**Kick-off: collaborative palletizing robot arm with gripper**

Foundries and their customers still lift aluminium ingots off stacks by hand. They want an arm that works beside people without a fence and moves the ingots from stack to conveyor. We plan 500 a year.

**Work**
- Payload 25 kg, gripper included, at 1,902 mm reach. An ingot weighs 7 kg.
- Ingots have rough tops, lie close together and sometimes tilted, and may cover only part of the gripper. The machine must find them itself and look at the next stack from an angle.
- With full payload at full reach, the slowest joint still makes 60°/s.
- The base swings at least 180° each way. The tool makes a quarter turn at nearly every pick, over two shifts.
- Repeatability ±0.1 mm.

**Installation**
- Arm without gripper under 90 kg, so that a small hoist can move it between lines.
- Foot at most 320 mm across, on our floor plate: eight M12 on a 246 mm circle, two 8 mm dowels on the same circle.
- Tool face to ISO 9409-1-50-4-M6.
- The existing control cabinet gives a 48 V motor supply, a separate 48 V control supply and EtherCAT. Typical consumption is 600 W. Air is available at 6 bar.
- IP54, indoors, metal dust, up to 40 °C.

**Safety and service**
- ISO 10218-1 and ISO/TS 15066.
- In a power cut the arm holds its load, and the tool sinks less than 25 mm. The ingot stays in the gripper, and for 20 s even if the air fails too.
- A failed joint can be exchanged on site.

**Making**
We machine, assemble and test in house. Outside suppliers cover castings, forgings, plastics and rubber moulding, sheet metal, extrusions, printing, heat treatment, coating, electronics, and catalogue drive and pneumatic parts.

# The design

**What full reach asks of the joints**

The payload alone puts 25 × 9.81 × 1.902 = 466 N m on the shoulder. The links beyond it add about as much, so I design J2 for 940 N m held level. The elbow sees about 400 N m. These moments set the drives.

**Six axes in a row**

A four-axis palletizer with parallel rods keeps its tool level with fewer motors. It can't follow a tilted ingot or turn a camera toward the next stack, and its rods close on fingers. I choose six axes: upper arm 900 mm, forearm 850 mm and a last offset of 152 mm, together 1,902 mm.

One drive size throughout would be simple. But three shoulder modules at the wrist would add about 45 kg at 1.8 m, or 790 N m, and the shoulder couldn't carry that. Three sizes cover the six axes: one for J1 and J2, one for J3, one for J4 to J6.

**Hollow joints with strain wave gears**

A motor beside the joint with a belt leaves the centre free, but makes the joint bulky and adds pinch points. I put motor, gear, brake and encoders on one hollow axis.

| | J1, J2 | J3 | J4 to J6 |
|---|---|---|---|
| Gear size, ratio | 50, 160:1 | 40, 160:1 | 25, 100:1 |
| Motor | 9 N m | 4.2 N m | 1.3 N m |
| Joint, rated / peak | 1,090 / 1,500 N m | 510 / 750 N m | 100 / 204 N m |
| Gear, mean torque | 1,096 N m | 586 N m | 140 N m |

A size 40 gear in the shoulder fails, at 586 against 940 N m. So does a 100:1 ratio. The motors are shut in without cooling, so I keep the shear in their air gaps under 16 kPa. The shoulder motor has 9 / (2π × 0.048² × 0.040) = 15.5 kPa; at 100:1 it would need about 25.

Each gear comes housed with a crossed roller bearing. J1's is allowed 1,180 N m of tilt against 940. The output flange is turned from 7075, because the next link's whole moment passes the corner between its hub and rim. That corner is rounded, R3 in the shoulder and elbow.

At the wrist, 25 kg at 152 mm is 37 N m plus the wrist's own parts. With the tool tipped level, 100 N m carries 25 kg only while its centre lies within about 0.24 m of the tool face. On this gripper a full load's centre lies at about 0.25 m. J4 has its worst case about 20° below level, where the 152 mm offset adds to the lever: 25 × 9.81 × √(0.152² + 0.40²) = 105 N m, before the wrist's own parts. So 25 kg can't be tipped that far; a single ingot can.

**Holding the arm without current**

A plain friction brake on the shoulder motor would need about 275 N of clamping: 8.8 N m at 40 mm radius, two faces, friction 0.4. A magnet would have to pull that off at every start. Instead, small springs lift two catches into a ratchet on the motor shaft, and a 12 N solenoid draws them out. The catches slide on pins in a friction disc that slips at 1,400 N m at the joint. That is above the load and below the gear's repeated peak of 1,534 N m.

From rest, with 12 teeth and 160:1, the joint turns 0.19° at most before it catches. J2 and J3 together let the tool fall about 10 mm. The disc's slip adds to this.

**Cast links, screwed seams**

At 500 a year a die-casting tool isn't justified, and links welded from tube would need machining after they warp. Base, housings, upper arm, elbow piece and forearm are cored A356 sand castings, milled at their ends. Sockets, bosses and cable ways come with the casting. The upper arm is 108 mm across at its waist with a 6 mm wall; 1,500 N m gives 32 MPa there.

A pilot enters each seam between joints and links. At all but one, radial screws hold it and a rubber band covers them. At the upper arm's foot 24 M6 share the moment: 4 × 1,500 / (24 × 0.104) = 2.4 kN each. The top is screwed from inside, through the open foot. Only the forearm and elbow piece are bonded together, so every joint still comes off.

The six caps are moulded PC-ABS. Their screws go in dry, because thread locker cracks that plastic. Shafts, flanges and front bearing plates are turned with their main seats in one chucking.

**Position and contact**

The gear winds up under load, so a motor encoder alone can't place the tool. Each joint has a second encoder on its output, 20 bits, which is 0.011 mm per count at full reach. Contact is sensed from motor current. Two processors per joint watch both encoders, and either can cut the drive and drop the brake.

**Leads inside, air outside**

Power, control supply, EtherCAT and the camera's lead run through the hollow shafts. In J1 to J5 they twist between a bush and ties. J6 turns at nearly every pick, so it gets a slip ring. The slip ring closes J6's bore, and an 8 mm air hose would leave the twisting leads too little room in the wrist's 15 mm bores. So the air runs outside, in hoses that slide through their holders.

The shoulder's power bridge loses 12 W. Pads, a spreader and an aluminium post lead it to the casting at about 3 K/W, a rise of 36 K.

**Picking up a rough ingot**

Magnets don't hold aluminium, and jaws need gaps between ingots. A few large suction cups lose their hold if one misses the edge. I use a foam face with 39 cells of 24 mm. At 0.6 bar each holds 27 N, so three carry a resting 7 kg ingot; the rest is reserve for acceleration and leaks. Each cell has a valve that shuts at 4 l/min, and 39 × 4 = 156 l/min is within the ejector's 315. It draws less as the vacuum rises, so its curve must still show 156 l/min where the valves shut.

The vacuum chamber is its own 6063 extrusion, closed by two end covers. It hangs by two posts from a box beam and a bracket. Without current the suction valve stays open. If the air fails, check valves close the 2.9 l chamber. With a leak of 2 l/min it loses half of 0.6 bar in 2.9 × 0.3 / 2 min, about 26 s; six cells then still hold an ingot, but with only 1.2 times its weight. Twice the weight takes 2 × 7 × 9.81 / 13.5 = 10.2, so the control lets the arm lift only where, by the picture taken beforehand, the ingot will cover at least eleven cells, and more if tests show that rough tops leave some open.

**Assembly and service**

Each joint is built as a module: stator bonded in, gear and rotor from the output end, brake, encoders and boards from the rear. J3 goes on the upper arm at the bench, with flange sealant in the seam. The arm is then built upward from the base, with the harnesses between joints plugged in under the caps. The gripper hangs complete from the adapter plate by four screws.

**Check against the brief**

The arm is released only with its scanners, and with slow lowering, the eleven-cell rule and the tilt limit set in the control. The model has none of these yet.

- Payload and reach: met by calculation with the tool hanging, 940 N m against 1,090 rated at 1,902 mm. Missed with a full load tipped to near level: J4 then needs more than 105 N m, against 100 rated. The control limits the tilt by the load, so that neither J4 nor J5 has to give more than 100 N m. If the buyer needs more, J4 and J5 must get longer motors, which their gears bear up to 140 N m. Their length and the longer wrist housings have still to be worked out, and the model doesn't have them.
- Speed at full load: met by calculation, except near people, where the scanners slow the arm and the sinking limits how fast it may lower. The shoulder is slowest: 1.8 kW / 9 N m through 160:1 is 72°/s.
- Base swing: the joint has 360° each way; the hose loop is to be tested over 180°.
- Tilted ingots and camera: J5 tilts tool and camera. The gripper hides part of the view, so the arm must look before it moves over a stack. To be tested.
- Repeatability ±0.1 mm: to be tested.
- Mass: met, 81.6 kg against 90. The gripper's estimated 8 kg leaves 17 kg for the load.
- Foot and floor plate: met, 280 mm against 320, with the given holes.
- Tool face: met, with four M6 and a 6 mm dowel hole on 50 mm, a 63 mm pilot and a 31.5 mm recess.
- Cabinet supplies and EtherCAT: the base connector takes all three. The arm counts on 60 A for the motors, 3 A for control, and a safety controller, contactors and braking resistor in the cabinet; whether it has them is to be asked of the buyer. 600 W typical: to be tested.
- IP54 and 40 °C: to be tested. Turning seams, caps and the base's lid have seals, but the seam between upper arm and J3 has no band, and the bands at the upper arm's foot and at J4 end at the seam. Close pilots alone would let in dust and water. So flange sealant goes on all three faces. The gripper has no dust filter; if its valves clog or leak in the test, it needs one.
- ISO 10218-1 and ISO/TS 15066: to be tested. Without torque sensors, gear friction hides light contact. So two safety laser scanners come with the arm, with a 24 V supply of their own. They stand on the floor at opposite corners of the work area and report to the cabinet's safety controller. It slows the arm when someone comes near, and stops it before it can touch anyone unless measured contact forces keep to ISO/TS 15066. The scanners' fields are set at each line from the measured stopping time.
- Sinking under 25 mm: about 19 mm estimated from rest, with slip; to be tested, also in motion. Missed when lowering at 60°/s: the payload's 50 J against the disc's spare 460 N m give 50 / 460 × 1.902 = 0.2 m, and the moving arm's own energy adds to this. Near people the control therefore lowers the tool at no more than 0.1 m/s, which is 3°/s at full reach. Load, arm and rotor together hold about 160 J at 60°/s, and then only 160 / 20² = 0.4 J. That adds 0.4 / 460 × 1.902 = 2 mm of slip, and the catches' rise about 1 mm, so the tool sinks about 22 mm. J4's 0.45° per tooth adds 1.2 mm with the tool hanging and, at a 0.4 m lever, about 3 mm before slip. With a tipped tool the limit therefore isn't shown: that case has to be worked out, and the small ratchet may need finer teeth. Whether the arm must lower so slowly elsewhere too, at the cost of the 60°/s, is a question to the buyer.
- Holding the ingot for 20 s: 26 s calculated at the assumed leak; to be tested on real ingots.
- Joint exchange: met, by screwed seams. For J3 the upper arm must come off J2 first, and both ends of the upper arm need fresh sealant, as J4's seam does after its exchange.
- Two shifts: to be tested, once the lives of gears and slip ring are worked out from the picks per shift. The twisting leads are wear parts, changed one harness at a time. The outside hoses also keep the joints from using their full travel.

design.py (build123d, millimetres) builds the pieces and their assembly, and ends with product, the parts list, where each made piece names the folder of its shop programs. Its other words: bodies: what moves as one, the first standing still; joins: how the copies of a body hold; joints: a tree, each at 0 in the pose drawn; couples: gears, screws, belts and cables; followers: pushed along until they touch; springs: their two ends; cables: drawn only; order: each copy with the way it comes from, and how far; show: about six seconds of the product at work; stands: false if it is held, hung or bolted down; mounted: what a wall, door or bench holds; yearly: how many are made in a year; spec: the ratings, loads, sizes and flows of such a product; drives: what moves each axis; tools: tool points with their payload. Part 1 of 4:

FILE: design.py
"""Six-axis collaborative arm, 25 kg at 1902 mm, with a foam-faced vacuum gripper."""

import math
from functools import cache, partial

from build123d import *


class Sizes:
    """A set of named sizes."""

    def __init__(self, **sizes):
        self.__dict__.update(sizes)


# ---------------------------------------------------------------- axes and pose

SHOULDER_HEIGHT = 235
UPPER_ARM = 900
FOREARM = 850
WRIST_OFFSET = 180  # J5 beside J1
WRIST_LINK = 152  # J4 to J6
TOOL_LENGTH = 150  # J5 to the flange face
LEAN = 11  # upper arm, forward of upright
DROOP = 12  # forearm, below level
ELBOW_RANGE = 166  # each way from straight
TURN_RANGE = 360

# ---------------------------------------------------------------- fits and threads

FIT = 0.04  # off a pilot's diameter
WIDE_FIT = 0.08  # the same on wide pilots
SNUG = 0.02  # off what centres the gear's cam or a code ring
PRESS = 0.04  # on a pressed diameter
SEAT = 0.012  # on a bearing seat, k5
WARM_SEAT = 0.0006  # share off a bearing's bore in aluminium, which keeps it tight up to 70 degrees
BOND = 0.06  # off a bonded diameter
SEAM = 2  # between two links; a foam seal, squeezed by a third, presses the slide ring on the turning housing
SLIDE_RING, SEAM_SEAL = 1, 1.5
PITCH = {2: 0.4, 2.5: 0.45, 3: 0.5, 4: 0.7, 5: 0.8, 6: 1, 8: 1.25}
FINE_PITCH = 0.75
CLEARANCE = {2: 2.4, 3: 3.4, 4: 4.5, 5: 5.5, 6: 6.6, 8: 9, 12: 13.5}
CAP_HEAD = {2: (3.8, 1.5), 3: (5.5, 2.5), 4: (7, 3), 5: (8.5, 4), 6: (10, 5), 8: (13, 6)}  # across, key
SUNK_KEY = {3: 2, 4: 2.5, 5: 3, 6: 4, 8: 5}
SET_KEY = {2.5: 1.3, 4: 2}
SUNK_HEAD = 2.24  # ISO 10642, in diameters
SUNK_BY = 0.06  # head under the surface, in diameters
STRETCH = 0.6  # off a band's bore
LEDGE_THICK = 11
EDGE_BREAK = 0.4  # on cut edges that a hand meets
# Cap screws are class 12.9 and sunk ones 10.9; screws and studs go in with thread locker.
# It would crack PC-ABS, so the screws of the six moulded caps go in dry, with a nylon patch.


def socket_sizes(**sizes):
    return Sizes(**{"end_wall": LEDGE_THICK, **sizes})


# Sockets: a pilot goes in to a ledge, radial screws (size, length, count) hold it, a rubber band hides them. Inside
SHOULDER_SOCKET = socket_sizes(name="Shoulder", d=192, pilot=172, depth=22, ledge=12, gap=SEAM, band=22, rubber=2, screws=(8, 25, 16), dowel=(6, 12))
ELBOW_SOCKET = socket_sizes(name="Elbow", d=146, pilot=128, depth=17, ledge=12, gap=SEAM, band=17, rubber=2, screws=(6, 20, 16), dowel=(6, 12))
WRIST_SOCKET = socket_sizes(name="Wrist", d=96, pilot=84, depth=12, ledge=9, gap=SEAM, band=12, rubber=1.5, screws=(4, 12, 12), dowel=(3, 8))
ROOT_SOCKET = socket_sizes(name="Forearm root", d=164, pilot=150, depth=20, ledge=10, gap=0, band=14, rubber=1.5, screws=(5, 16, 12), dowel=None)
TIP_SOCKET = socket_sizes(name="Forearm tip", d=136, pilot=122, depth=20, ledge=10, gap=0, band=14, rubber=1.5, screws=(5, 16, 8), dowel=None)
# The upper arm is screwed at both ends, so that J2 and J3 come off as modules. At the foot 1500 N m put 2.4 kN of shear on a screw, 120 MPa.
# At the top the screws stand inside, along the arm, and a long bit reaches them through the foot; 980 N m pull one with 13 kN at most, of 20 kN preload
ARM_SOCKET = socket_sizes(name="Upper arm", d=126, pilot=104, depth=60, ledge=11, gap=0, band=17, rubber=1.5, screws=(6, 20, 24), dowel=None)
TOP_SOCKET = socket_sizes(d=120, pilot=66, depth=14, ledge=7, gap=0, band=0, rubber=0, screws=(8, 30, 8), circle=82, seat=(97, 6), end_wall=16, dowel=(6, 12), dowel_circle=104)

# ---------------------------------------------------------------- drives
# Along a drive, z runs from the seam at its output toward its cap.

# Shaft, brake, encoders and boards come in two sizes
LARGE = Sizes(
    name="Large", bore=25, tube=30, tube_seal=(30, 37, 4), tube_bearing=(30, 37, 4), shaft_bore=32, pilot=42, hub=70, hub_circle=60, hub_screw=4, seal=(50, 58, 4),
    front_bearing=(45, 58, 7), rotor_seat=44, rear_bearing=(40, 52, 7), nose=38, flats=37, groove=(36, 1.85), circlip=1.75,
    disc=(40, 91), lining=(70, 90), slider=(49, 73), preload=(74, 96), pressure=(65.5, 89), springs=4,
    pin_circle=57, ratchet=(48, 62), ratchet_slip=20, teeth=12, tooth=9, catch=12, cheek=34, pivot=46, rod=42, solenoid=25, coil=48, push=(12, 20),
    motor_ring=56, output_ring=46, deck=112, post_circle=102, plug=(14, 16, 8), motor_plug=(14, 18, 7), pin=3, lead=4, phase=3.5, amps=60)
SMALL = Sizes(
    name="Small", bore=15, tube=18, tube_seal=(18, 24, 3), tube_bearing=(17, 23, 4), shaft_bore=20, pilot=28, hub=47, hub_circle=40, hub_screw=3, seal=(32, 42, 4),
    front_bearing=(30, 42, 7), rotor_seat=29, rear_bearing=(25, 37, 7), nose=24, flats=23, groove=(22.9, 1.3), circlip=1.2,
    disc=(26, 59), lining=(46, 58), slider=(27, 47), preload=(48, 61), pressure=(48, 58), springs=2,
    pin_circle=35, ratchet=(31, 40), ratchet_slip=5, teeth=8, tooth=14, catch=16, cheek=21.5, pivot=31, rod=28, solenoid=19, coil=64, push=(6, 10),
    motor_ring=38, output_ring=30, deck=76, post_circle=68, plug=(10, 10, 6), motor_plug=(10, 11, 5), pin=1.6, lead=2.5, phase=2, amps=30)
BEARING_NUMBER = {(45, 58, 7): "6809", (40, 52, 7): "6808", (30, 42, 7): "6806", (25, 37, 7): "6805", (30, 37, 4): "F6706", (17, 23, 4): "F6703"}
BEARING_FLANGE = 0.8
SPLINE_PILOT = (2, 7, 2)  # the front plate's spigot in the circular spline: inside and outside over the pitch diameter, and its length
HUB_THICK, HUB_PILOT, HUB_SCREWS = 4, 6, 6
PLATE_THICK, PLATE_PILOT, PLATE_LIP, BEARING_SHIM, PLATE_SUNK, SCALLOP = 6, 3, 1.5, 0.5, 4.5, 12
TUBE_STEP = 1  # the centre tube's shoulder, on the diameter
FLANGE_PILOT = 4
BEARING_BOSS = 4  # wall round the front bearing
ROTOR = Sizes(rim=8, web=6, hub=4, clear=1)  # the large rotors are hollow, and their rim reaches over the front bearing's boss


def drive(**sizes):
    """A drive size, with the places along its axis that follow from its parts. iron_from: where the motor's iron begins, from the front bearing's end."""
    g = Sizes(**sizes)
    end = g.face + g.race + g.cup + 1
    g.spline = (end - g.spline_wide, end)
    g.wave_end = g.spline[1] - 2
    g.shoulder = g.spline[1] + PLATE_THICK
    g.seal_at = g.wave_end + HUB_THICK + g.kit.hub_screw + 1
    g.bearing_at = g.seal_at + g.kit.seal[2] + 1.5
    g.bearing_end = g.bearing_at + g.kit.front_bearing[2]
    g.iron_at = g.bearing_end + g.iron_from
    g.iron_end = g.iron_at + g.iron
    g.sleeve_end = g.iron_end + g.end_turns + 1 + PLATE_PILOT
    g.deck = g.sleeve_end + PLATE_THICK
    g.rear_bearing_at = g.deck - PLATE_LIP - BEARING_SHIM - g.kit.rear_bearing[2]
    return g


# Gear, motor and flange come in three sizes. The gears are high-torque sets with the full cup, half their pitch diameter long; they bear mean torques of 1096, 586 and 140 N m,
# and repeated peaks of 1534, 841 and 204. Rated is the motor's torque through the gear at 76%. Top speed is for part load: at rated torque the joints make 72, 85 and 176 degrees a second.
# The motors are shut in and uncooled, so their air gaps are sized for under 16 kPa at rated torque: 15.5, 15.4 and 15.
# Each brake slips under the gear's limit and over 1.4 times the load at rest: at 1400, 700 and 195 N m at the joint
SHOULDER = drive(
    name="Shoulder", kit=LARGE, socket=SHOULDER_SOCKET, gear=50, ratio=160, case=180, case_circle=169, case_screws=(6, 110, 16), face=7, race=25, roller=8,
    ring=141, ring_bore=50, ring_circle=116, ring_screws=(8, 25, 12), pitch=127, cup=64, boss=80, spline_wide=22, pocket=136, floor=7, hub_root=3,
    stator=128, air_gap=96, iron=40, end_turns=8, iron_from=-3, sleeve=141, sleeve_bore=125, bulkhead=24, motor="1.8 kW, 9 N m, to 2700 rpm",
    pressed_by="two nested disc springs 65.5 x 89 x 0.8, 420 N, 3 free", board="Large", harness=LARGE, fed_at="bore",
    rated=1090, peak=1500, grams=dict(case=2250, spline=1900, ring=2100, flex=450, wave=1150, stator=1850, rotor=1000))
ELBOW = drive(
    name="Elbow", kit=LARGE, socket=ELBOW_SOCKET, gear=40, ratio=160, case=135, case_circle=126, case_screws=(5, 90, 16), face=6, race=21, roller=5,
    ring=106, ring_bore=40, ring_circle=86, ring_screws=(6, 20, 12), pitch=102, cup=53, boss=64, spline_wide=17, pocket=98, floor=5, hub_root=3,
    stator=102, air_gap=76, iron=30, end_turns=8, iron_from=-1, sleeve=112, sleeve_bore=94, bulkhead=19, motor="1 kW, 4.2 N m, to 3500 rpm",
    pressed_by="one disc spring 65.5 x 89 x 0.8 on a shim of 0.8, 210 N, 3 free", board="Elbow", harness=SMALL, fed_at="neck",
    rated=510, peak=750, grams=dict(case=1160, spline=690, ring=1050, flex=250, wave=600, stator=920, rotor=530))
WRIST = drive(
    name="Wrist", kit=SMALL, socket=WRIST_SOCKET, gear=25, ratio=100, case=85, case_circle=78, case_screws=(3, 65, 16), face=4, race=14, roller=3.5,
    ring=64, ring_bore=26, ring_circle=52, ring_screws=(4, 16, 12), pitch=64, cup=37, boss=40, spline_wide=12, pocket=62, floor=5, hub_root=2,
    stator=64, air_gap=46, iron=26, end_turns=5, iron_from=6, sleeve=76, sleeve_bore=61, bulkhead=13, motor="0.4 kW, 1.3 N m, to 3800 rpm",
    pressed_by="wave spring 48 x 58, 135 N, 3.4 free", board="Small", harness=SMALL, fed_at="neck",
    rated=100, peak=204, grams=dict(case=350, spline=200, ring=270, flex=85, wave=130, stator=330, rotor=190))

# Brake, encoders and boards: heights over the rear plate's floor
LINING, DISC_THICK, DISC_HUB, PRESSURE_HEIGHT, PRELOAD_THICK = 1, 2.3, 5.7, 2.2, 2.5
RIM_TOP = LINING + DISC_THICK + PRESSURE_HEIGHT
SLIDER_AT, SLIDER_THICK, BRAKE_LIFT, CATCH_LONG, CATCH_CLEAR = 7, 2.5, 4.5, 8, 0.8
SLIDER_TOP = SLIDER_AT + SLIDER_THICK
GUIDE_PINS, GUIDE_PIN, GUIDE_HEAD, GUIDE_LONG, GUIDE_PLAY = 4, 4, 5.5, 12, 0.3
SPRING = Sizes(outer=4, wire=0.3, coils=8, free=15, fitted=5, pocket=4.5)
PIVOT_AT, PIVOT_PIN, PIVOT_LONG, EAR_WIDE, EAR_TOP, EAR_BEND = 14, 2, 6, 7, 17, 1.5 * PRELOAD_THICK
LEVER_THICK, LEVER_TOP, LEVER_DEEP, LEVER_NOSE, LEVER_PAD = 2, 22, 5, 2, 8
RATCHET_AT, RATCHET_THICK, RATCHET_STEP, DEEP_TEETH = SLIDER_AT + CATCH_LONG + CATCH_CLEAR, 4, 1.8, 2
CATCHES, CATCH_ROOT, TOLERANCE_RING, THRUST_SHIM = DEEP_TEETH, 0.5, 0.5, 0.5
SHAFT_END = 26
CARRIER_AT, CARRIER_THICK, HEAD_THICK = 30, 2, 3.5
SOLENOID_LONG, SOLENOID_NOSE, NOSE_LONG, STROKE, COIL_LEAD = 25, 8, 4.5, 5, 6
PLUNGER = Sizes(rod=3, core=8, core_at=(6, 18), button=(8, 1.5))
RING_THICK, RING_GAP, TUBE_END = 4, 0.5, 45
MOTOR_RING_AT, OUTPUT_RING_AT = CARRIER_AT - HEAD_THICK - RING_GAP - RING_THICK, CARRIER_AT + CARRIER_THICK + HEAD_THICK + RING_GAP
RING_SCREW, ACCESS_PLUG = (2.5, 6), (4, 5)  # each code ring's set screw, and what shuts the driver's hole for it
CLIP = Sizes(barb=0.35, long=1, groove=(0.4, 1.1), room=3.15, over=1)  # the cable guide on the centre tube
BOARD, BOARD_GAP = 1.6, 10
CONTROL_AT = CARRIER_AT + CARRIER_THICK + BOARD_GAP
POWER_AT = CONTROL_AT + BOARD + BOARD_GAP
NECK_SIDE, MOTOR_SIDE, SENSOR_SIDE, HEADER_SIDE = 180, 300, 30, 212  # degrees round from the side opposite the lever's pivot
SIGNAL_PLUG, TWO_POLE_PLUG, HEADER = (6, 7, 4.4), (6, 4.3, 3.2), (4, 18.5, BOARD_GAP)
CONTROL_CORE, VIDEO_LEAD, VIDEO_COUPLER, LEAD_GAP = 1.3, 1.4, (5, 12), 0.3
VIDEO_HIGH, VIDEO_TIE_AT, VIDEO_COUPLER_AT, VIDEO_SLANT = 3, 15, 26, 12  # over a power board
TIE = Sizes(wide=2.5, thick=1, head=(4, 2.5), slot=(3.4, 1.4), least=3.5)
BUSH = Sizes(long=12, squeeze=0.5, collar=(2, 1.5))  # each harness's strain relief in the centre tube
SLIP_RING = Sizes(d=22, long=19, rotor=14.4, nose=3, flange=(36, 2), circle=29)
# The large bridge loses 12 W at rated torque, which gap pads, a spreader and a post lead to the casting at 3 K/W
HEAT = Sizes(post_at=50, post=(8, 32), screws=10, spreader=3, gap=2.3, pad=(10, 3))
SPREADER_AT = POWER_AT - HEAT.gap - HEAT.spreader
# The high and the low transistor of each phase: its tab outward and sideways from the axis, and its turn
BRIDGE = {"V": ((25.5, -11.5, -90), (25.5, 5, -90)), "U": ((43.5, -16.5, 0), (37.5, -28.5, 0)), "W": ((43.5, 16.5, 0), (37.5, 28.5, 0))}
NOTCH = 20  # way for the motor's leads through the sleeve

# ---------------------------------------------------------------- skin

SHOULDER_CAP = Sizes(name="Shoulder", d=158, depth=20, wall=3, edge=7, screw=8)
ELBOW_CAP = Sizes(name="Elbow", d=140, depth=28, wall=3, edge=9, screw=8)
WRIST_CAP = Sizes(name="Wrist", d=100, depth=22, wall=2.5, edge=7, screw=6)
LIP, LIP_WALL, CORD, CORD_AT, CORD_GROOVE, CAP_SCREW_AT = 13, 4.3, 2, 10, (1.3, 2.8), 5
CAP_DRAFT, CAP_PLAY, CAP_BOSS = 1, 1, 9
BEAD = Sizes(high=1.5, radius=7, at=6)  # the raised rim beside a seam

# Housings: skin is (radius, z) along the drive; the neck leaves at neck_at, and flare is (radius, distance from the drive's axis)
J1_HOUSING = Sizes(name="J1", drive=SHOULDER, cap=SHOULDER_CAP, skin=((97, 0), (99, 85), (93, 165), (79, 221)), wall=7, blend=6,
                   neck_at=122, reach=130, socket=SHOULDER_SOCKET, spigot=None, flare=((84, 0), (88, 60), (95, 104), (96, 128)))
J2_HOUSING = Sizes(name="J2", drive=SHOULDER, cap=SHOULDER_CAP, skin=((96, 0), (97, 85), (92, 165), (79, 221)), wall=7, blend=9,
                   neck_at=116, reach=106, socket=None, spigot=ARM_SOCKET, flare=((84, 0), (71, 60), (63, 106), (63, 120)))
J3_HOUSING = Sizes(name="J3", drive=ELBOW, cap=ELBOW_CAP, skin=((73, 0), (79, 96), (70, 189)), wall=7, blend=8,
                   neck_at=96, reach=215, socket=None, spigot=TOP_SOCKET, flare=((75, 0), (73, 100), (68, 150), (60, 215)))
J4_HOUSING = Sizes(name="J4", drive=WRIST, cap=ELBOW_CAP, skin=((48, 0), (52, 45), (67, 110), (73, 165), (70, 240)), wall=5, blend=6,
                   neck_at=155, reach=92, socket=TIP_SOCKET, spigot=None, flare=((68, 0), (68, 92)))
WRIST_HOUSING = Sizes(name="Wrist", drive=WRIST, cap=WRIST_CAP, skin=((48, 0), (52, 82), (50, 169)), wall=5, blend=4,
                      neck_at=82, reach=70, socket=WRIST_SOCKET, spigot=None, flare=((48, 0), (48, 68)))  # J5 and J6, behind the forearm

# Links: skin is (radius, distance from the joint before)
ARM_END = UPPER_ARM - J3_HOUSING.reach  # a flush seam to J3 keeps both castings within the mill
ARM_SKIN = ((63, 128), (56, 215), (54, 330), (54, 480), (56, 600), (60, ARM_END))
ARM_WALL = 6
FOREARM_SKIN = ((82, 114), (81, 260), (77, 450), (71, 640), (68, 758))
FOREARM_WALL = 5
ELBOW_END = Sizes(reach=105, wall=7.5, blend=4)
BOSS_TOP, BOSS_DRAFT, BOSS_DEEP, HOLDER_STUD = 18, 12, 15, 7
ARM_BOSSES = ((59, 480), (62, 620))  # (top, place): hose holders behind the upper arm
FOREARM_BOSSES = ((86, 190), (82, 400), (88, 615))
PLATE = Sizes(r=62.5, at=147, wide=52, high=32, thick=0.5)  # rating plate

BASE = Sizes(foot=280, foot_thick=17, rise=10, waist=176, wall=8, bolt_circle=246, bolts=8, spot=25, dowel=8, opening=178, lid=204, lid_thick=2, recess=8, lid_circle=190, lid_screws=8)
INLET = Sizes(at=58, reach=112, boss=58, bore=32, circle=50, flange=44)  # the arm's connector

# End module, in J6's z
FLANGE_FACE = WRIST_HOUSING.neck_at - TOOL_LENGTH
END = Sizes(floor=-46, light=8, spigot=84, spigot_end=-56, circle=75, flat=42, groove=(-38, 1.6, 0.8), board_at=-41, board=60, board_circle=50,
            ports=(5, -40), ports_at=-30, port=10, strip_side=135, strip_way=6, strip_rise=29)
# The tool board loses 4 W at full load, which soft gap pads lead to the module's floor: one under its converter, and a row under its bus node
CONVERTER_AT = (-11, -19)
FLOOR_PADS = Sizes(pad=(8, 6), row_at=(-7, 1), pitch=9, in_row=3)
ISO_FLANGE = Sizes(pilot=63, high=6, recess=31.5, circle=50, screw=6, dowel=(6, 12))
POD = Sizes(wide=58, front=116, back=49, top=-16, step=-44, bottom=-84, corner=16, wall=4, roof=12, window=2, play=0.2, screws=17, grip=42, lead_at=-35.5, grommet=12, sleeve=9.5)
POD.lens = (POD.front + POD.back) / 2
VIDEO_AT, COUPLER_AT = -32, 13  # the camera's lead over the tool board, and its coupler toward the pod
CAMERA = Sizes(body=29, long=30, lens=16, lens_long=20, screws=10, light=44)

# Gripper, from the flange face
ADAPTER = Sizes(d=80, high=34, circle=62, grip=20)
MOUNT = Sizes(long=124, thick=8, screws=(54, 26))  # the adapter's plate, from which the whole gripper hangs by four screws
BRACKET = Sizes(left=-465, right=200, wide=80, thick=10)
BEAM = Sizes(long=390, wide=70, high=75, wall=3, cap=4)
RAIL = Sizes(long=BEAM.long / -2 - BRACKET.left, wide=12, high=20, gusset=14, screws=100)
STOP = Sizes(at=-7, wide=22, thick=16, below=24, above=18)  # the block that lines the beam up on the left post
POST = Sizes(at=168, top=54, foot=84, knee=30, high=56, wide=50, screws=17, grip=42, hole=22, hole_at=29)
BODY = Sizes(long=420, wide=130, high=70, wall=4, rib=(13, 14), ribs_at=18.5, corner=12, port=20, grooves=(26, 44))
COVER_THICK, COVER_EDGE, COVER_SUNK, GASKET_THICK, GASKET_SQUEEZED, PAD_THICK, SWITCH_LONG = 10, 3.5, 5, 1, 0.85, 20, 18
CELLS = Sizes(along=13, across=3, pitch=32, thread=5, hole=0.8, cell=24)
EJECTOR = Sizes(at=-45, long=150, wide=56, high=42, screws=62, check=(9, 16), blow_off=(-20, 5), inlet=6, cartridge=14)
SILENCER = Sizes(d=32, long=48, thread=(27, 6), aside=-10, over=19)
VALVE = Sizes(at=-104, long=80, wide=40, high=32, screws=20, inlet=32)
COUPLING_AT, COUPLING_STUD, HOLDER_AT, HOSE, HOSE_OVER, TUBE = 110, 9, -400, 22, 16, 10
BRACKET_TOP = -ADAPTER.high - MOUNT.thick
BRACKET_AT = BRACKET_TOP - BRACKET.thick
BEAM_AT = BRACKET_AT - BEAM.high
BODY_TOP = BEAM_AT - POST.high
BODY_AT = BODY_TOP - BODY.high


# ---------------------------------------------------------------- sketches and holes

def broken(points):
    """An outline's corners; a third number chamfers that corner."""
    corners = []
    for before, point, after in zip([points[-1], *points], points, [*points[1:], points[0]]):
        here = Vector(*point[:2])
        ends = [here + (Vector(*other[:2]) - here).normalized() * point[2] for other in (before, after)] if len(point) > 2 else [here]
        corners += [(end.X, end.Y) for end in ends]
    return corners


def section(points, *curves):
    """Half a section in (radius, z), to revolve about Z. Each curve is a run of the points that is joined smoothly."""
    corners, starts = broken(list(points)), {tuple(curve[0]): curve for curve in curves}
    with BuildSketch(Plane.XZ) as sketch:
        with BuildLine():
            k = 0
            while k < len(corners):
                curve = starts.get(corners[k])
                if curve:
                    Spline(*curve)
                else:
                    Line(corners[k], corners[(k + 1) % len(corners)])
                k += len(curve) - 1 if curve else 1
        make_face()
    return sketch.sketch


def turned(points, *curves):
    with BuildPart() as part:
        revolve(section(points, *curves), Axis.Z)
    return part.part


def rounded_body(rows):
    """A solid of revolution with a smooth side through rows of (radius, z)."""
    return turned([(0, rows[0][1]), *rows, (0, rows[-1][1])], *([rows] if len(rows) > 2 else []))


def radius_at(rows, z):
    (r0, z0), (r1, z1) = next(pair for pair in zip(rows, rows[1:]) if pair[1][1] >= z)
    return r0 + (r1 - r0) * (z - z0) / (z1 - z0)


def skin_radius(rows, z):
    """The radius on the smooth side through the rows."""
    side = Edge.make_spline([Vector(*row) for row in rows])
    return round(side.find_intersection_points(Axis((0, z), (1, 0)))[0].X, 1)


def inside(rows, wall, start, end):
    """The rows of the room behind a skin, from start to end."""
    places = [start, *(z for _, z in rows if start + 15 < z < end - 15), end]
    return [(radius_at(rows, z) - wall, z) for z in places]


FLIP = Rot(X=180)


def on_circle(count, d, z, start=0, under=False):
    """Places on a bolt circle; each one's z points out of the work."""
    return [Rot(Z=start + 360 * k / count) * Pos(d / 2, 0, z) * Rot(X=180 * under) for k in range(count)]


def on_rim(count, d, z, start=0):
    return [place * Rot(Y=90) for place in on_circle(count, d, z, start)]


def lifted(places, by):
    return [place * Pos(Z=by) for place in places]


def drilled(places, d, depth, **more):
    """A set of like holes; depth is that of the full diameter. counterbore: (diameter, depth)."""
    return Sizes(**{**dict(places=places, d=d, depth=depth, tap=0, thread=0, pitch=0, sink=0, counterbore=None, reamed=False), **more})


def tapped(places, size, thread, pitch=None):
    pitch = pitch or PITCH[size]
    return drilled(places, size - pitch, thread + 2 * pitch, tap=size, thread=thread, pitch=pitch)


def sunk(places, size, depth, rise=0):
    """rise: how far above the place the countersink begins, on a face that slopes."""
    return drilled(lifted(places, rise), CLEARANCE[size], depth + rise, sink=round((SUNK_HEAD + 2 * SUNK_BY) * size + 2 * rise, 2))


def shifted(frame, sets):
    return [Sizes(**{**vars(holes), "places": [frame * place for place in holes.places]}) for holes in sets]


def drill(sets):
    """Cuts sets of holes into the part that is being built."""
    for holes in sets:
        r = holes.d / 2
        if holes.tap:
            mouth = [(holes.tap / 2, 0), (holes.tap / 2, -holes.thread), (r, -holes.thread)]
        elif holes.sink:
            mouth = [(holes.sink / 2 + 0.1, 0.1), (r, r - holes.sink / 2)]
        elif holes.counterbore:
            mouth = [(holes.counterbore[0] / 2, 0), (holes.counterbore[0] / 2, -holes.counterbore[1]), (r, -holes.counterbore[1])]
        else:
            mouth = [(r, 0)]
        cutter = turned([(0, mouth[0][1]), *mouth, (r, -holes.depth), (0, -holes.depth - 0.6 * r)])
        with Locations(*holes.places):
            add(cutter, mode=Mode.SUBTRACT)


# ---------------------------------------------------------------- sockets

def socket_cuts(s):
    """The bore for the pilot and the rebate for the band; the mouth looks up, a gap below z = 0."""
    r, mouth, ledge, rebate = s.pilot / 2, -s.gap, -s.gap - s.depth, s.d / 2 - s.rubber
    bore = turned([(0, mouth + 1), (r + 1.5, mouth + 1), (r, mouth - 0.5), (r, ledge), (0, ledge)])
    return [bore, turned([(rebate, mouth + 1), (rebate + 6, mouth + 1), (rebate + 6, mouth - s.band), (rebate, mouth - s.band)])] if s.band else [bore]


def spigot(s):
    """The end that goes into the socket s."""
    r = (s.pilot - WIDE_FIT) / 2
    return turned([(0, 0), (r, 0), (r, -s.depth + 0.5, 1), (0, -s.depth + 0.5)])


def socket_screws(s, d=None):
    count, first = s.screws[2], on_rim(1, d or s.d - 2 * s.rubber, -s.gap - s.band / 2)[0]
    return [Rot(Z=360 * (k + 0.5) / count) * first for k in range(count)]


def socket_dowel(s, under=False):
    return on_circle(1, s.pilot - s.ledge, -s.gap - s.depth, 90, under)


def socket_holes(s):
    holes = [sunk(socket_screws(s), s.screws[0], (s.d - s.pilot) / 2)]
    return holes + ([drilled(socket_dowel(s), s.dowel[0] - 0.02, s.dowel[1] / 2 + 1, reamed=True)] if s.dowel else [])


def pilot_holes(s, wall):
    """Radial threads, right through the wall of what goes into a socket."""
    return tapped(socket_screws(s, s.pilot), s.screws[0], wall + 3)


# ---------------------------------------------------------------- castings

def neck_frame(h):
    return Pos(h.reach, 0, h.neck_at) * Rot(Y=90)


def lip_radius(cap):
    return (cap.d - CAP_PLAY) / 2 - cap.wall


def blend(part, solids, radius):
    """Fillets the line along which two bodies run into each other."""
    skins = [solid.faces().filter_by(GeomType.PLANE, reverse=True) for solid in solids]
    on_all = lambda edge: all(min(face.distance_to(edge @ t) for face in skin) < 0.01 for skin in skins for t in (0.3, 0.7))
    fillet(part.edges().filter_by(on_all), radius)


def boss(high):
    """A round boss, its top at z = 0."""
    return turned([(0, 0), (BOSS_TOP / 2, 0), (BOSS_TOP / 2 + high * math.tan(math.radians(BOSS_DRAFT)), -high), (0, -high)])


def bead(rows, z):
    """A low round rim on the skin through the rows."""
    crest = skin_radius(rows, z) + BEAD.high
    with BuildPart() as rim:
        with BuildSketch(Plane.XZ):
            with Locations((crest - BEAD.radius, z)):
                Circle(BEAD.radius)
                Rectangle(2 * BEAD.radius, 2 * BEAD.at - 1, align=(Align.MIN, Align.CENTER), mode=Mode.INTERSECT)
        revolve(axis=Axis.Z)
    return rim.part


COUPLING_BOSS, COUPLING_TURN = Pos(0, 104, 115) * Rot(X=-90), -60  # on J1, between two screws of the gear
ARCH_BOSS, ARCH_OVER = Pos(-45, 72, 28) * Rot(X=-90), 45  # on J3: the tall holder from which the hose arches over the elbow


@cache
def housing_skin(h):
    barrel, neck = rounded_body(h.skin), Pos(Z=h.neck_at) * Rot(Y=90) * rounded_body(h.flare)
    with BuildPart() as skin:
        add(barrel)
        add(neck)
        blend(skin, (barrel, neck), h.blend)
        if h.flare[-1][1] > h.reach:
            split(bisect_by=Plane.YZ.offset(h.reach), keep=Keep.BOTTOM)
        if h in (J1_HOUSING, J2_HOUSING, WRIST_HOUSING):
            add(bead(h.skin, BEAD.at))
        if h is J1_HOUSING:
            add(COUPLING_BOSS * boss(10))
        if h is J3_HOUSING:
            add(ARCH_BOSS * boss(34))
    return skin.part


def neck_opening(h):
    """Radius of the cable way through the neck's end, and how far from the drive's axis it begins."""
    if h.socket:
        return h.socket.pilot / 2 - h.socket.ledge, h.reach - h.socket.gap - h.socket.depth - LEDGE_THICK
    return h.spigot.pilot / 2 - h.spigot.ledge, h.reach - h.spigot.end_wall


def cap_thread(cap):
    return cap.screw - cap.wall + 0.5


def boss_radius(cap):
    """How near to the axis the bosses of the cap's screws come."""
    return lip_radius(cap) - cap_thread(cap) - 2.5


def cap_bosses(h):
    """They keep the cap's threads blind, so that nothing passes the O-ring."""
    rear, r = h.skin[-1][1], CAP_BOSS / 2
    post = turned([(0, -2), (r, -2), (r, LIP - 2), (0, LIP - 2)])
    return [place * post for place in on_circle(3, 2 * (boss_radius(h.cap) + r), rear, 60)]


@cache
def housing_room(h):
    """The cored room: round the motor's sleeve, behind it, and up the neck."""
    g, rear, mouth = h.drive, h.skin[-1][1], lip_radius(h.cap) - LIP_WALL
    floor, sleeve, gear_wall = g.shoulder + g.bulkhead, g.sleeve / 2, g.case / 2 + h.wall - 1
    side = inside(h.skin, h.wall, floor + 3, rear - 12)
    way, ledge = neck_opening(h)
    throat, end = inside(h.flare, h.wall + 1, 0, ledge - 10), h.reach + (h.spigot.depth if h.spigot else 1)
    with BuildPart() as room:
        add(Pos(Z=h.neck_at) * Rot(Y=90) * turned([(0, 0), *throat, (way, ledge), (way, end), (0, end)]))
        revolve(section([(0, -9), (gear_wall, -9), (gear_wall, floor + 1, 3), (sleeve + 1, floor + 1), (sleeve + 1, g.sleeve_end + 1), (0, g.sleeve_end + 1)]), Axis.Z, mode=Mode.SUBTRACT)
        revolve(section([(0, g.sleeve_end), (sleeve, g.sleeve_end), (sleeve, floor, 2), (side[0][0] - 3, floor), *side, (mouth, rear - 5), (mouth, rear + LIP + 1), (0, rear + LIP + 1)]), Axis.Z)
        add(cap_bosses(h), mode=Mode.SUBTRACT)
    return room.part


def case_screws(g, z):
    count = g.case_screws[2]
    return on_circle(count, g.case_circle, z, 180 / count, under=True)


def plate_screws(g, z):
    return on_circle(3, g.sleeve - 8, z, 30)


def cap_screws(d, z):
    return on_rim(3, d, z + CAP_SCREW_AT, 60)


def lead_notch(g):
    """The cored way for the motor's leads through the sleeve."""
    reach = g.sleeve / 2 - 6.5
    with BuildPart() as notch:
        with BuildSketch(Plane.XY.offset(g.iron_end + 1).rotated((0, 0, MOTOR_SIDE - NECK_SIDE))):
            with Locations((reach / 2, 0)):
                SlotCenterToCenter(reach, NOTCH)
        extrude(amount=g.deck - g.iron_end)
    return notch.part


def access_holes(h):
    """A straight driver reaches the code rings' set screws through these"""
    heights = [h.drive.deck + z + RING_THICK / 2 for z in (MOTOR_RING_AT, OUTPUT_RING_AT)]
    return [on_rim(1, 2 * skin_radius(h.skin, z), z, SENSOR_SIDE - NECK_SIDE)[0] for z in heights]


def spigot_frame(h):
    """The frame of the upper arm's socket, whose x points to the drive's output."""
    return neck_frame(h) * FLIP


def top_screws(z):
    count = TOP_SOCKET.screws[2]
    return on_circle(count, TOP_SOCKET.circle, z, 180 / count, under=True)


def top_dowel(under=False):
    return on_circle(1, TOP_SOCKET.dowel_circle, 0, 0, under)


def housing_holes(h):
    g = h.drive
    size, long, _ = g.case_screws
    holes = [tapped(case_screws(g, g.shoulder), size, g.face + long - g.shoulder + 2 * PITCH[size]),
             *shifted(Rot(Z=-NECK_SIDE), [tapped(plate_screws(g, g.sleeve_end), 3, 6)]),
             tapped(cap_screws(2 * lip_radius(h.cap), h.skin[-1][1]), 3, cap_thread(h.cap)), tapped(lifted(access_holes(h), 1), ACCESS_PLUG[0], h.wall + 8)]
    if h is J1_HOUSING:
        holes.append(tapped([COUPLING_BOSS], 8, 12.5))
    if h is J3_HOUSING:
        holes.append(tapped([ARCH_BOSS], 6, HOLDER_STUD + 1.5))
    if h.spigot is TOP_SOCKET:
        (size, _, _), (d, long) = TOP_SOCKET.screws, TOP_SOCKET.dowel
        return holes + shifted(spigot_frame(h), [tapped(top_screws(0), size, TOP_SOCKET.end_wall + 9), drilled(top_dowel(True), d + 0.02, long / 2 + 1, reamed=True)])
    return holes + (shifted(neck_frame(h), socket_holes(h.socket)) if h.socket else shifted(spigot_frame(h), [pilot_holes(h.spigot, h.spigot.ledge)]))


@cache
def make_housing(h):
    g, rear, lip = h.drive, h.skin[-1][1], lip_radius(h.cap)
    groove = (rear + CORD_AT - CORD_GROOVE[1] / 2, rear + CORD_AT + CORD_GROOVE[1] / 2)
    with BuildPart() as housing:
        add(housing_skin(h))
        if h.spigot:
            add(spigot_frame(h) * spigot(h.spigot))
        # lip for the cap, with the O-ring's groove
        revolve(section([(0, rear), (lip, rear), (lip, groove[0]), (lip - CORD_GROOVE[0], groove[0]), (lip - CORD_GROOVE[0], groove[1]), (lip, groove[1]), (lip, rear + LIP, 0.5), (0, rear + LIP)]), Axis.Z)
        add(housing_room(h), mode=Mode.SUBTRACT)
        # seats of gear, stator and rear plate
        revolve(section([(0, -1), (g.case / 2 + 1.5, -1), (g.case / 2, 0.5), (g.case / 2, g.shoulder), (g.stator / 2, g.shoulder, 0.5), (g.stator / 2, g.iron_end),
                         (g.sleeve_bore / 2, g.iron_end), (g.sleeve_bore / 2, g.sleeve_end + 2), (0, g.sleeve_end + 2)]), Axis.Z, mode=Mode.SUBTRACT)
        add(lead_notch(g), mode=Mode.SUBTRACT)
        for cut in socket_cuts(h.socket) if h.socket else ():
            add(neck_frame(h) * cut, mode=Mode.SUBTRACT)
        drill(housing_holes(h))
    return housing.part


BASE_TOP = Pos(Z=SHOULDER_HEIGHT - J1_HOUSING.neck_at)
INLET_FACE = Pos(-INLET.reach, 0, INLET.at) * Rot(Y=-90)


@cache
def base_skin():
    s, top, waist = SHOULDER_SOCKET, BASE_TOP.position.Z - SEAM, BASE.waist / 2
    flare = ((waist + 22, BASE.foot_thick + BASE.rise), (waist + 9, 38), (waist + 2, 55), (waist, top - s.band - 12))
    with BuildPart() as skin:
        revolve(section([(0, 0), (BASE.foot / 2, 0), (BASE.foot / 2, BASE.foot_thick, 2), *flare, (s.d / 2, top - s.band - 4), (s.d / 2, top), (0, top)], flare), Axis.Z)
        add(INLET_FACE * Rot(Z=90) * turned([(0, 0), (INLET.boss / 2, 0), (INLET.boss / 2, -40), (0, -40)]))
    return skin.part


@cache
def base_room():
    s, top, waist = SHOULDER_SOCKET, BASE_TOP.position.Z - SEAM, BASE.waist / 2 - BASE.wall
    way = s.pilot / 2 - s.ledge
    with BuildPart() as room:
        revolve(section([(0, -1), (BASE.opening / 2, -1), (BASE.opening / 2, 14), (waist + 6, 28), (waist, 52), (waist, 68), (way, top - s.depth - LEDGE_THICK), (way, top + 1), (0, top + 1)]), Axis.Z)
        add(INLET_FACE * turned([(0, 1), (INLET.bore / 2, 1), (INLET.bore / 2, -50), (0, -50)]))
    return room.part


def lid_screws(z):
    return on_circle(BASE.lid_screws, BASE.lid_circle, z, under=True)


def base_holes():
    over = BASE.foot_thick + BASE.rise
    return [drilled(on_circle(BASE.bolts, BASE.bolt_circle, over, 180 / BASE.bolts), CLEARANCE[12], over + 1, counterbore=(BASE.spot, over - BASE.foot_thick)),
            drilled(on_circle(2, BASE.bolt_circle, 0, 90, under=True), BASE.dowel, over, reamed=True),
            tapped(lid_screws(BASE.recess), 4, 7),
            *shifted(INLET_FACE, [tapped(on_circle(4, INLET.circle, 0, 45), 4, 10)]),
            *shifted(BASE_TOP, socket_holes(SHOULDER_SOCKET))]


def make_base():
    with BuildPart() as base:
        add(base_skin())
        add(base_room(), mode=Mode.SUBTRACT)
        Cylinder(BASE.lid / 2 + 0.5, 2 * BASE.recess, mode=Mode.SUBTRACT)
        for cut in socket_cuts(SHOULDER_SOCKET):
            add(BASE_TOP * cut, mode=Mode.SUBTRACT)
        drill(base_holes())
    return base.part


def lid_outline():
    with BuildSketch() as sketch:
        Circle(BASE.lid / 2)
        with PolarLocations(BASE.lid_circle / 2, BASE.lid_screws):
            Circle(CLEARANCE[4] / 2, mode=Mode.SUBTRACT)
    return sketch.sketch


def make_base_lid():
    with BuildPart() as lid:
        extrude(lid_outline(), amount=BASE.lid_thick)
    return lid.part


def make_lid_gasket():
    with BuildPart() as gasket:
        extrude(lid_outline(), amount=GASKET_THICK)
        Hole(BASE.opening / 2)
    return gasket.part


def boss_places(bosses):
    return [Pos(top, 0, z) * Rot(Y=90) for top, z in bosses]


def link_room(bore, bosses):
    """The cored room of a link. The bosses go on inside the wall, so that their threads stay blind."""
    with BuildPart() as room:
        add(Rot(Z=90) * turned([(0, bore[0][1]), *bore, (0, bore[-1][1])]))
        add([place * boss(BOSS_DEEP) for place in boss_places(bosses)], mode=Mode.SUBTRACT)
    return room.part


ARM_FOOT, ARM_HEAD = Pos(Z=J2_HOUSING.reach) * FLIP, Pos(Z=ARM_END)
ARM_ENDS = (ARM_FOOT, ARM_SOCKET), (ARM_HEAD, TOP_SOCKET)


@cache
def upper_arm_skin():
    with BuildPart() as pad:
        with Locations((0, 0, PLATE.at)):
            Cylinder(PLATE.r, PLATE.high + 2)
            Box(PLATE.r + 1, PLATE.wide + 2, PLATE.high + 2, align=(Align.MAX, Align.CENTER, Align.CENTER), mode=Mode.INTERSECT)
    with BuildPart() as skin:
        collar = ARM_SKIN[0][0]
        add(Rot(Z=90) * turned([(0, J2_HOUSING.reach), (collar, J2_HOUSING.reach), *ARM_SKIN, (0, ARM_END)], ARM_SKIN))
        add(pad.part)
        for place in boss_places(ARM_BOSSES):
            add(place * boss(9))
    return skin.part


def upper_arm_bore():
    """The cored room, as (radius, z); both ends are bored out of it. It narrows to the flange at the top."""
    foot, way, neck = J2_HOUSING.reach, ARM_SOCKET.pilot / 2 - 2.5, TOP_SOCKET.pilot / 2 - 2.5
    first, flange = foot + ARM_SOCKET.depth + 3, ARM_END - TOP_SOCKET.depth
    return [(way, foot), (way, first), *inside(ARM_SKIN, ARM_WALL, first + 61, flange - 14), (TOP_SOCKET.seat[0] / 2 - 1, flange - 4), (neck, flange - 2.5), (neck, ARM_END)]


def upper_arm_holes():
    s = TOP_SOCKET
    top = [drilled([place * FLIP for place in top_screws(0)], CLEARANCE[s.screws[0]], s.depth + 1), drilled(top_dowel(), s.dowel[0] - 0.02, s.dowel[1] / 2 + 1, reamed=True)]
    return [*shifted(ARM_FOOT, socket_holes(ARM_SOCKET)), *shifted(ARM_HEAD, top), tapped(boss_places(ARM_BOSSES), 6, HOLDER_STUD + 1.5)]


def make_upper_arm():
    with BuildPart() as arm:
        add(upper_arm_skin())
        add(link_room(upper_arm_bore(), ARM_BOSSES), mode=Mode.SUBTRACT)
        for frame, s in ARM_ENDS:
            for cut in socket_cuts(s):
                add(frame * cut, mode=Mode.SUBTRACT)
        # the seat of the screws' heads under the top flange
        with Locations(ARM_HEAD * Pos(Z=-TOP_SOCKET.depth)):
            Cylinder(TOP_SOCKET.seat[0] / 2, TOP_SOCKET.seat[1], align=(Align.CENTER, Align.CENTER, Align.MAX), mode=Mode.SUBTRACT)
        drill(upper_arm_holes())
    return arm.part


def make_rating_plate():
    angle = math.degrees(PLATE.wide / PLATE.r)
    with BuildPart() as plate:
        with BuildSketch(Plane.XZ):
            with Locations((PLATE.r + PLATE.thick / 2, 0)):
                Rectangle(PLATE.thick, PLATE.high)
        revolve(axis=Axis.Z, revolution_arc=angle)
    return plate.part


FOREARM_ROOT, FOREARM_TIP = Pos(Z=FOREARM_SKIN[0][1]), Pos(Z=FOREARM_SKIN[-1][1]) * FLIP
ELBOW_MOUTH = Pos(X=ELBOW_END.reach) * Rot(Y=90)


def domed(r, rows):
    """A half ball of radius r under z = 0, which goes on upward through rows."""
    with BuildPart() as part:
        with BuildSketch(Plane.YZ):
            with BuildLine():
                CenterArc((0, 0), r, -90, 90)
                Polyline((r, 0), *rows, (0, rows[-1][1]), (0, -r))
            make_face()
        revolve(axis=Axis.Z)
    return part.part


@cache
def elbow_end_skin():
    r = ROOT_SOCKET.d / 2
    barrel = domed(r, [(r, FOREARM_SKIN[0][1])])
    neck = Rot(Y=90) * rounded_body(((ELBOW_SOCKET.d / 2, 0), (ELBOW_SOCKET.d / 2, ELBOW_END.reach - SEAM)))
    with BuildPart() as skin:
        add(barrel)
        add(neck)
        blend(skin, (barrel, neck), ELBOW_END.blend)
    return skin.part


@cache
def elbow_end_room():
    a, b, end = ROOT_SOCKET, ELBOW_SOCKET, FOREARM_SKIN[0][1]
    r, way, ledge = a.d / 2 - ELBOW_END.wall, a.pilot / 2 - a.ledge, end - a.depth - LEDGE_THICK
    side_way, side_ledge = b.pilot / 2 - b.ledge, ELBOW_END.reach - SEAM - b.depth - LEDGE_THICK
    throat = b.d / 2 - ELBOW_END.wall
    with BuildPart() as room:
        add(domed(r, [(r, ledge - 8), (way, ledge), (way, end + 1)]))
        add(Rot(Y=90) * turned([(0, 0), (throat, 0), (throat, side_ledge - 10), (side_way, side_ledge), (side_way, ELBOW_END.reach + 1), (0, ELBOW_END.reach + 1)]))
    return room.part


def elbow_end_holes():
    return shifted(ELBOW_MOUTH, socket_holes(ELBOW_SOCKET)) + shifted(FOREARM_ROOT, socket_holes(ROOT_SOCKET))


def make_elbow_end():
    with BuildPart() as end:
        add(elbow_end_skin())
        add(elbow_end_room(), mode=Mode.SUBTRACT)
        for frame, s in ((ELBOW_MOUTH, ELBOW_SOCKET), (FOREARM_ROOT, ROOT_SOCKET)):
            for cut in socket_cuts(s):
                add(frame * cut, mode=Mode.SUBTRACT)
        drill(elbow_end_holes())
    return end.part


@cache
def forearm_skin():
    with BuildPart() as skin:
        add(Rot(Z=90) * rounded_body(FOREARM_SKIN))
        for z in (FOREARM_SKIN[0][1] + BEAD.at, FOREARM_SKIN[-1][1] - BEAD.at):
            add(Rot(Z=90) * bead(FOREARM_SKIN, z))
        for place in boss_places(FOREARM_BOSSES):
            add(place * boss(24))
    return skin.part


def forearm_bore():
    """The cored room, as (radius, z)."""
    a, b, root, tip = ROOT_SOCKET, TIP_SOCKET, FOREARM_SKIN[0][1], FOREARM_SKIN[-1][1]
    first, last = a.pilot / 2 - a.ledge, b.pilot / 2 - b.ledge
    return [(first, root - a.depth), (first, root + 4), *inside(FOREARM_SKIN, FOREARM_WALL, root + 28, tip - 28), (last, tip - 4), (last, tip + b.depth)]


def forearm_holes():
    return [*shifted(FOREARM_ROOT, [pilot_holes(ROOT_SOCKET, ROOT_SOCKET.ledge)]), *shifted(FOREARM_TIP, [pilot_holes(TIP_SOCKET, TIP_SOCKET.ledge)]),
            tapped(boss_places(FOREARM_BOSSES[:2]), 6, HOLDER_STUD + 1.5)]


def make_forearm():
    with BuildPart() as arm:
        add(forearm_skin())
        add(FOREARM_ROOT * spigot(ROOT_SOCKET))
        add(FOREARM_TIP * spigot(TIP_SOCKET))
        add(link_room(forearm_bore(), FOREARM_BOSSES[:2]), mode=Mode.SUBTRACT)
        drill(forearm_holes())
    return arm.part


# ---------------------------------------------------------------- caps, bands and rings

def cap_body(cap, wall=0):
    """The cap's outside, or with a wall the room in it."""
    with BuildPart() as part:
        with BuildSketch():
            Circle(cap.d / 2 - wall)
        extrude(amount=cap.depth - wall, taper=CAP_DRAFT)
        fillet(part.edges().sort_by(Axis.Z)[-1], cap.edge - wall)
    return part.part


def cap_holes(cap):
    return [sunk(cap_screws(cap.d, 0), 3, cap.wall + 1)]


@cache
def make_cap(cap):
    with BuildPart() as part:
        add(cap_body(cap))
        add(cap_body(cap, cap.wall), mode=Mode.SUBTRACT)
        drill(cap_holes(cap))
    return part.part


@cache
def make_ring(bore, outside, high, edge=0):
    corners = [(bore / 2, 0), (outside / 2, 0), (outside / 2, high), (bore / 2, high)]
    return turned([(*corner, edge) if edge else corner for corner in corners])


def make_band(s):
    return make_ring(s.d - 2 * s.rubber - STRETCH, s.d + 1, s.band, 0.5)


def make_slide_ring(s):
    return make_ring(s.pilot + 0.3, s.d - 1, SLIDE_RING)


def make_seam_seal(s):
    return make_ring(s.pilot, s.d - 2 * s.rubber, SEAM_SEAL)


# ---------------------------------------------------------------- turned pieces of a drive

def slip_ring_screws(z):
    return on_circle(3, SLIP_RING.circle, z, 30, under=True)


def flange_holes(g):
    s, (size, _, count) = g.socket, g.ring_screws
    return [drilled(on_circle(count, g.ring_circle, g.face), CLEARANCE[size], g.face + g.floor + 1),
            drilled(socket_dowel(s, under=True), s.dowel[0] + 0.02, s.dowel[1] / 2 + 1, reamed=True),
            pilot_holes(s, (s.pilot - g.pocket) / 2), *([tapped(slip_ring_screws(-g.floor), 2, 5)] if g is WRIST else [])]

@cache
def make_flange(g):
    """The next link's whole moment passes the corner between hub and rim, so that corner is rounded"""
    rim, pilot, bore, hub = (g.socket.pilot - WIDE_FIT) / 2, (g.ring_bore - FIT) / 2, (g.kit.tube - TUBE_STEP) / 2, g.ring / 2 - 3
    front, back = -SEAM - g.socket.depth, g.face + FLANGE_PILOT
    with BuildPart() as flange:
        revolve(section([(bore, -g.floor, 0.5), (g.pocket / 2, -g.floor), (g.pocket / 2, front, 0.5), (rim, front, 1), (rim, -0.5, 0.3), (hub, -0.5), (hub, g.face, 0.3),
                         (pilot, g.face), (pilot, back, 0.5), (bore, back, 0.2)]), Axis.Z)
        fillet(flange.edges().filter_by(GeomType.CIRCLE).filter_by(lambda edge: math.isclose(edge.radius, hub)).sort_by(Axis.Z)[0], g.hub_root)
        drill(flange_holes(g))
    return flange.part


@cache
def make_centre_tube(g):
    k = g.kit
    pressed, body, journal = (d / 2 for d in (k.tube - TUBE_STEP + PRESS, k.tube - SNUG, k.tube_bearing[0] - SNUG))
    shoulder, step, groove, end = g.face + FLANGE_PILOT, g.deck + SHAFT_END, g.deck + OUTPUT_RING_AT + RING_THICK + CLIP.over, g.deck + TUBE_END
    root, ridge = journal - CLIP.groove[0], groove + CLIP.groove[1]
    neck = [(body, step - 1), (journal, step)] if journal < body else []
    with BuildPart() as tube:
        revolve(section([(k.bore / 2, -g.floor, 0.3), (pressed, -g.floor, 0.3), (pressed, shoulder), (body, shoulder), *neck,
                         (journal, groove), (root, groove), (root, ridge), (journal, ridge), (journal, end, 0.3), (k.bore / 2, end, 0.3)]), Axis.Z)
    return tube.part


@cache
def make_cable_guide(k):
    """A bell mouth that clips on the centre tube's end."""
    grip, seat, outside = (k.tube_bearing[0] + FIT) / 2, CLIP.long + CLIP.room, k.tube / 2 + 1.5
    barb = grip - BOND / 2 - CLIP.barb
    with BuildPart() as guide:
        revolve(section([(barb, 0, 0.4), (outside, 0), (outside, seat + 2, 0.5), (k.bore / 2, seat + 2, 1), (k.bore / 2, seat), (grip, seat),
                         (grip, CLIP.long), (barb, CLIP.long)]), Axis.Z)
    return guide.part


def shaft_holes(g):
    return [drilled(on_circle(HUB_SCREWS, g.kit.hub_circle, g.wave_end, under=True), CLEARANCE[g.kit.hub_screw], HUB_THICK + 1)]


@cache
def make_rotor_shaft(g):
    k = g.kit
    start, hub_end, clip, end = g.wave_end - HUB_PILOT, g.wave_end + HUB_THICK, g.deck + RATCHET_AT + RATCHET_THICK, g.deck + SHAFT_END
    pilot, land, front, rotor, rear, nose = (d / 2 for d in (k.pilot - SNUG / 2, k.seal[0], k.front_bearing[0] + SEAT, k.rotor_seat - BOND, k.rear_bearing[0] + SEAT, k.nose - SNUG))
    step = g.deck + RATCHET_AT - THRUST_SHIM
    with BuildPart() as shaft:
        revolve(section([(k.tube_seal[1] / 2, start, 0.3), (pilot, start, 0.5), (pilot, g.wave_end), (k.hub / 2, g.wave_end, 0.3), (k.hub / 2, hub_end, 0.3), (land, hub_end),
                         (land, g.bearing_at, 0.5), (front, g.bearing_at), (front, g.bearing_end - 0.5, 0.3), (rotor, g.bearing_end - 0.5), (rotor, g.rear_bearing_at, 0.3),
                         (rear, g.rear_bearing_at), (rear, step, 0.2), (nose, step), (nose, clip), (k.groove[0] / 2, clip),
                         (k.groove[0] / 2, clip + k.groove[1]), (nose, clip + k.groove[1]), (nose, end, 0.3), (k.shaft_bore / 2, end, 0.3),
                         (k.shaft_bore / 2, start + k.tube_seal[2]), (k.tube_seal[1] / 2, start + k.tube_seal[2])]), Axis.Z)
        # a flat for the code ring's set screw, and one for balance
        with BuildSketch(Plane.XY.offset(g.deck + MOTOR_RING_AT)):
            with GridLocations(1, k.flats + 4, 1, 2):
                Rectangle(k.nose, 4)
        extrude(amount=SHAFT_END, mode=Mode.SUBTRACT)
        drill(shaft_holes(g))
    return shaft.part


def front_plate_holes(g):
    return [drilled(case_screws(g, g.spline[1]), CLEARANCE[g.case_screws[0]], PLATE_THICK + 1)]


@cache
def make_front_plate(g):
    k = g.kit
    rim, recess, seal, seat = (g.case - WIDE_FIT) / 2, k.hub / 2 + 1, k.seal[1] / 2, round(k.front_bearing[1] * (1 - WARM_SEAT), 3) / 2
    hollow, pilot, tip = (g.pitch + SPLINE_PILOT[0]) / 2, (g.pitch + SPLINE_PILOT[1] - SNUG) / 2, g.spline[1] - SPLINE_PILOT[2]
    with BuildPart() as plate:
        revolve(section([(recess, g.spline[1], 0.3), (hollow, g.spline[1]), (hollow, tip), (pilot, tip, 0.3), (pilot, g.spline[1]),
                         (rim, g.spline[1], 0.3), (rim, g.shoulder, 0.5), (recess + 4, g.shoulder), (recess + 4, g.seal_at + 3, 0.5),
                         (seat + BEARING_BOSS, g.seal_at + 3), (seat + BEARING_BOSS, g.bearing_end, 0.5), (seat, g.bearing_end, 0.5),
                         (seat, g.bearing_at), (seat - 2, g.bearing_at), (seat - 2, g.seal_at + k.seal[2]), (seal, g.seal_at + k.seal[2]), (seal, g.seal_at, 0.5), (recess, g.seal_at)]), Axis.Z)
        drill(front_plate_holes(g))
    return plate.part


def post_screw_places(z, under=False):
    return [Rot(Z=MOTOR_SIDE) * Pos(HEAT.post_at, side * HEAT.screws, z) * Rot(X=180 * under) for side in (1, -1)]


def post_foot_screws(g):
    """They hold the heat post from under the rear plate."""
    return post_screw_places(-PLATE_THICK - PLATE_PILOT * (g.sleeve_bore / 2 > HEAT.post_at), under=True)


def plate_scallops(g):
    """They let the largest plate pass the bosses of the cap's screws."""
    return on_circle(3, 2 * boss_radius(SHOULDER_CAP) - 2 + SCALLOP, RIM_TOP) if g is SHOULDER else []


def rear_plate_holes(g):
    holes = [drilled(plate_screws(g, RIM_TOP), CLEARANCE[3], RIM_TOP + PLATE_THICK + 1, counterbore=(6, PLATE_SUNK)), tapped(on_circle(3, g.kit.post_circle, RIM_TOP), 3, 6.5)]
    return holes + ([sunk(post_foot_screws(g), 3, RIM_TOP + PLATE_THICK + PLATE_PILOT + 1, PLATE_PILOT * (g is ELBOW))] if g.kit is LARGE else [])


@cache
def make_rear_plate(g):
    k = g.kit
    pilot, seat, recess, front = (g.sleeve_bore - (WIDE_FIT if k is LARGE else FIT)) / 2, (k.rear_bearing[1] + 0.02) / 2, k.disc[1] / 2 + 0.15, -PLATE_THICK - PLATE_PILOT
    with BuildPart() as plate:
        revolve(section([(seat, front, 0.5), (pilot, front, 0.5), (pilot, -PLATE_THICK), (g.sleeve / 2, -PLATE_THICK, 0.3), (g.sleeve / 2, RIM_TOP, 0.3), (recess, RIM_TOP, 0.3),
                         (recess, 0), (seat - 2, 0), (seat - 2, -PLATE_LIP), (seat, -PLATE_LIP)]), Axis.Z)
        for place in plate_scallops(g):
            with Locations(place):
                Hole(SCALLOP / 2)
        drill(rear_plate_holes(g))
    return plate.part


# ---------------------------------------------------------------- pin brake

def guide_pins(k, z):
    return on_circle(GUIDE_PINS, k.pin_circle, z, 180 / GUIDE_PINS)


def brake_springs(k, z):
    return on_circle(k.springs, k.pin_circle, z, 68)


SPRING_POCKET = SPRING.pocket, LINING + DISC_HUB - SLIDER_AT + SPRING.fitted


def disc_holes(k):
    return [drilled(guide_pins(k, DISC_HUB), GUIDE_PIN - 0.02, DISC_HUB + 1.5, reamed=True)]


@cache
def make_friction_disc(k):
    bore, hub, rim = k.disc[0] / 2 + 0.5, (k.pressure[0] - 0.5) / 2, k.disc[1] / 2
    with BuildPart() as disc:
        revolve(section([(bore, 0), (rim, 0), (rim, DISC_THICK, 0.3), (hub, DISC_THICK), (hub, DISC_HUB, 0.3), (bore, DISC_HUB, 0.3)]), Axis.Z)
        with Locations(*brake_springs(k, DISC_HUB)):
            Hole(SPRING_POCKET[0] / 2, SPRING_POCKET[1])
        drill(disc_holes(k))
    return disc.part


def slider_holes(k):
    return [drilled(guide_pins(k, SLIDER_THICK), GUIDE_PIN + GUIDE_PLAY, SLIDER_THICK + 1)]


def sector(inner, outer, angle):
    """Part of a ring about the x axis, with radial flanks."""
    half = 2 * outer * math.tan(math.radians(angle / 2))
    with BuildSketch() as sketch:
        Circle(outer)
        Circle(inner, mode=Mode.SUBTRACT)
        Polygon((0, 0), (2 * outer, -half), (2 * outer, half), align=None, mode=Mode.INTERSECT)
    return sketch.sketch


def catch_outline(k):
    return sector(k.ratchet[0] / 2 + 1.2, k.ratchet[1] / 2, k.catch)


@cache
def make_sliding_plate(k):
    """Two catches stand opposite each other, so they turn the friction disc without pressing its rim against its recess.

    They are one with the plate and hardened with it; their flanks meet the teeth face to face
    """
    catch = catch_outline(k)
    with BuildPart() as plate:
        add(make_ring(*k.slider, SLIDER_THICK))
        with BuildSketch(Plane.XY.offset(SLIDER_THICK)):
            with PolarLocations(0, CATCHES):
                add(catch)
        extrude(amount=CATCH_LONG - SLIDER_THICK)
        top = plate.faces().filter_by(Plane.XY).sort_by(Axis.Z)[1]
        fillet(top.inner_wires().sort_by(SortBy.LENGTH)[:CATCHES].edges(), CATCH_ROOT)
        drill(slider_holes(k))
    return plate.part


def channel(wide, high, thick, bend, plane):
    """A bent U, its back on the plane's x axis; bend is the inside radius."""
    with BuildSketch(plane) as sketch:
        with Locations((0, high)):
            RectangleRounded(wide, 2 * high, bend + thick)
            RectangleRounded(wide - 2 * thick, 2 * (high - thick), bend, mode=Mode.SUBTRACT)
        Rectangle(wide, 2 * high, mode=Mode.INTERSECT)
    return sketch.sketch


def ears_across(k):
    return 2 * k.cheek - 0.6


def pivot_holes(across, z, x, d, reamed):
    return [drilled([Pos(x, side * across / 2, z) * Rot(X=-90 * side) for side in (1, -1)], d, 3, reamed=reamed)]


def preload_holes(k):
    return pivot_holes(ears_across(k), PIVOT_AT - RIM_TOP, -k.pivot, PIVOT_PIN - 0.02, True)


def post_notch(k, play):
    """Cuts the heat post's way out of the sketch that is being built."""
    if k is LARGE:
        with BuildSketch(mode=Mode.PRIVATE) as notch:
            RectangleRounded(2 * HEAT.post[0] + 2 * play, HEAT.post[1] + 2 * play + 1, 1)
        add(Rot(Z=MOTOR_SIDE) * Pos(HEAT.post_at + HEAT.post[0] / 2, 0) * notch.sketch, mode=Mode.SUBTRACT)


def preload_outline(k):
    """The flat part of the preload plate: a ring, three lugs and the tab that carries the ears."""
    with BuildSketch() as sketch:
        Circle(k.preload[1] / 2)
        with PolarLocations(k.post_circle / 2 - 4, 3):
            SlotCenterToCenter(8, k.deck - k.post_circle)
        Rectangle(k.pivot + EAR_WIDE / 2, ears_across(k) - 6 * PRELOAD_THICK, align=(Align.MAX, Align.CENTER))
        Circle(k.preload[0] / 2, mode=Mode.SUBTRACT)
        post_notch(k, 0.5)
        with PolarLocations(k.post_circle / 2, 3):
            Circle(CLEARANCE[3] / 2, mode=Mode.SUBTRACT)
    return sketch.sketch


@cache
def make_preload_plate(k):
    with BuildPart() as plate:
        extrude(preload_outline(k), amount=PRELOAD_THICK)
        extrude(channel(ears_across(k), EAR_TOP - RIM_TOP, PRELOAD_THICK, EAR_BEND, Plane.YZ.offset(-k.pivot)), amount=EAR_WIDE / 2, both=True)
        drill(preload_holes(k))
    return plate.part


def lever_bridge(k):
    return -k.pivot - 3, -k.ratchet[1] / 2 - 1
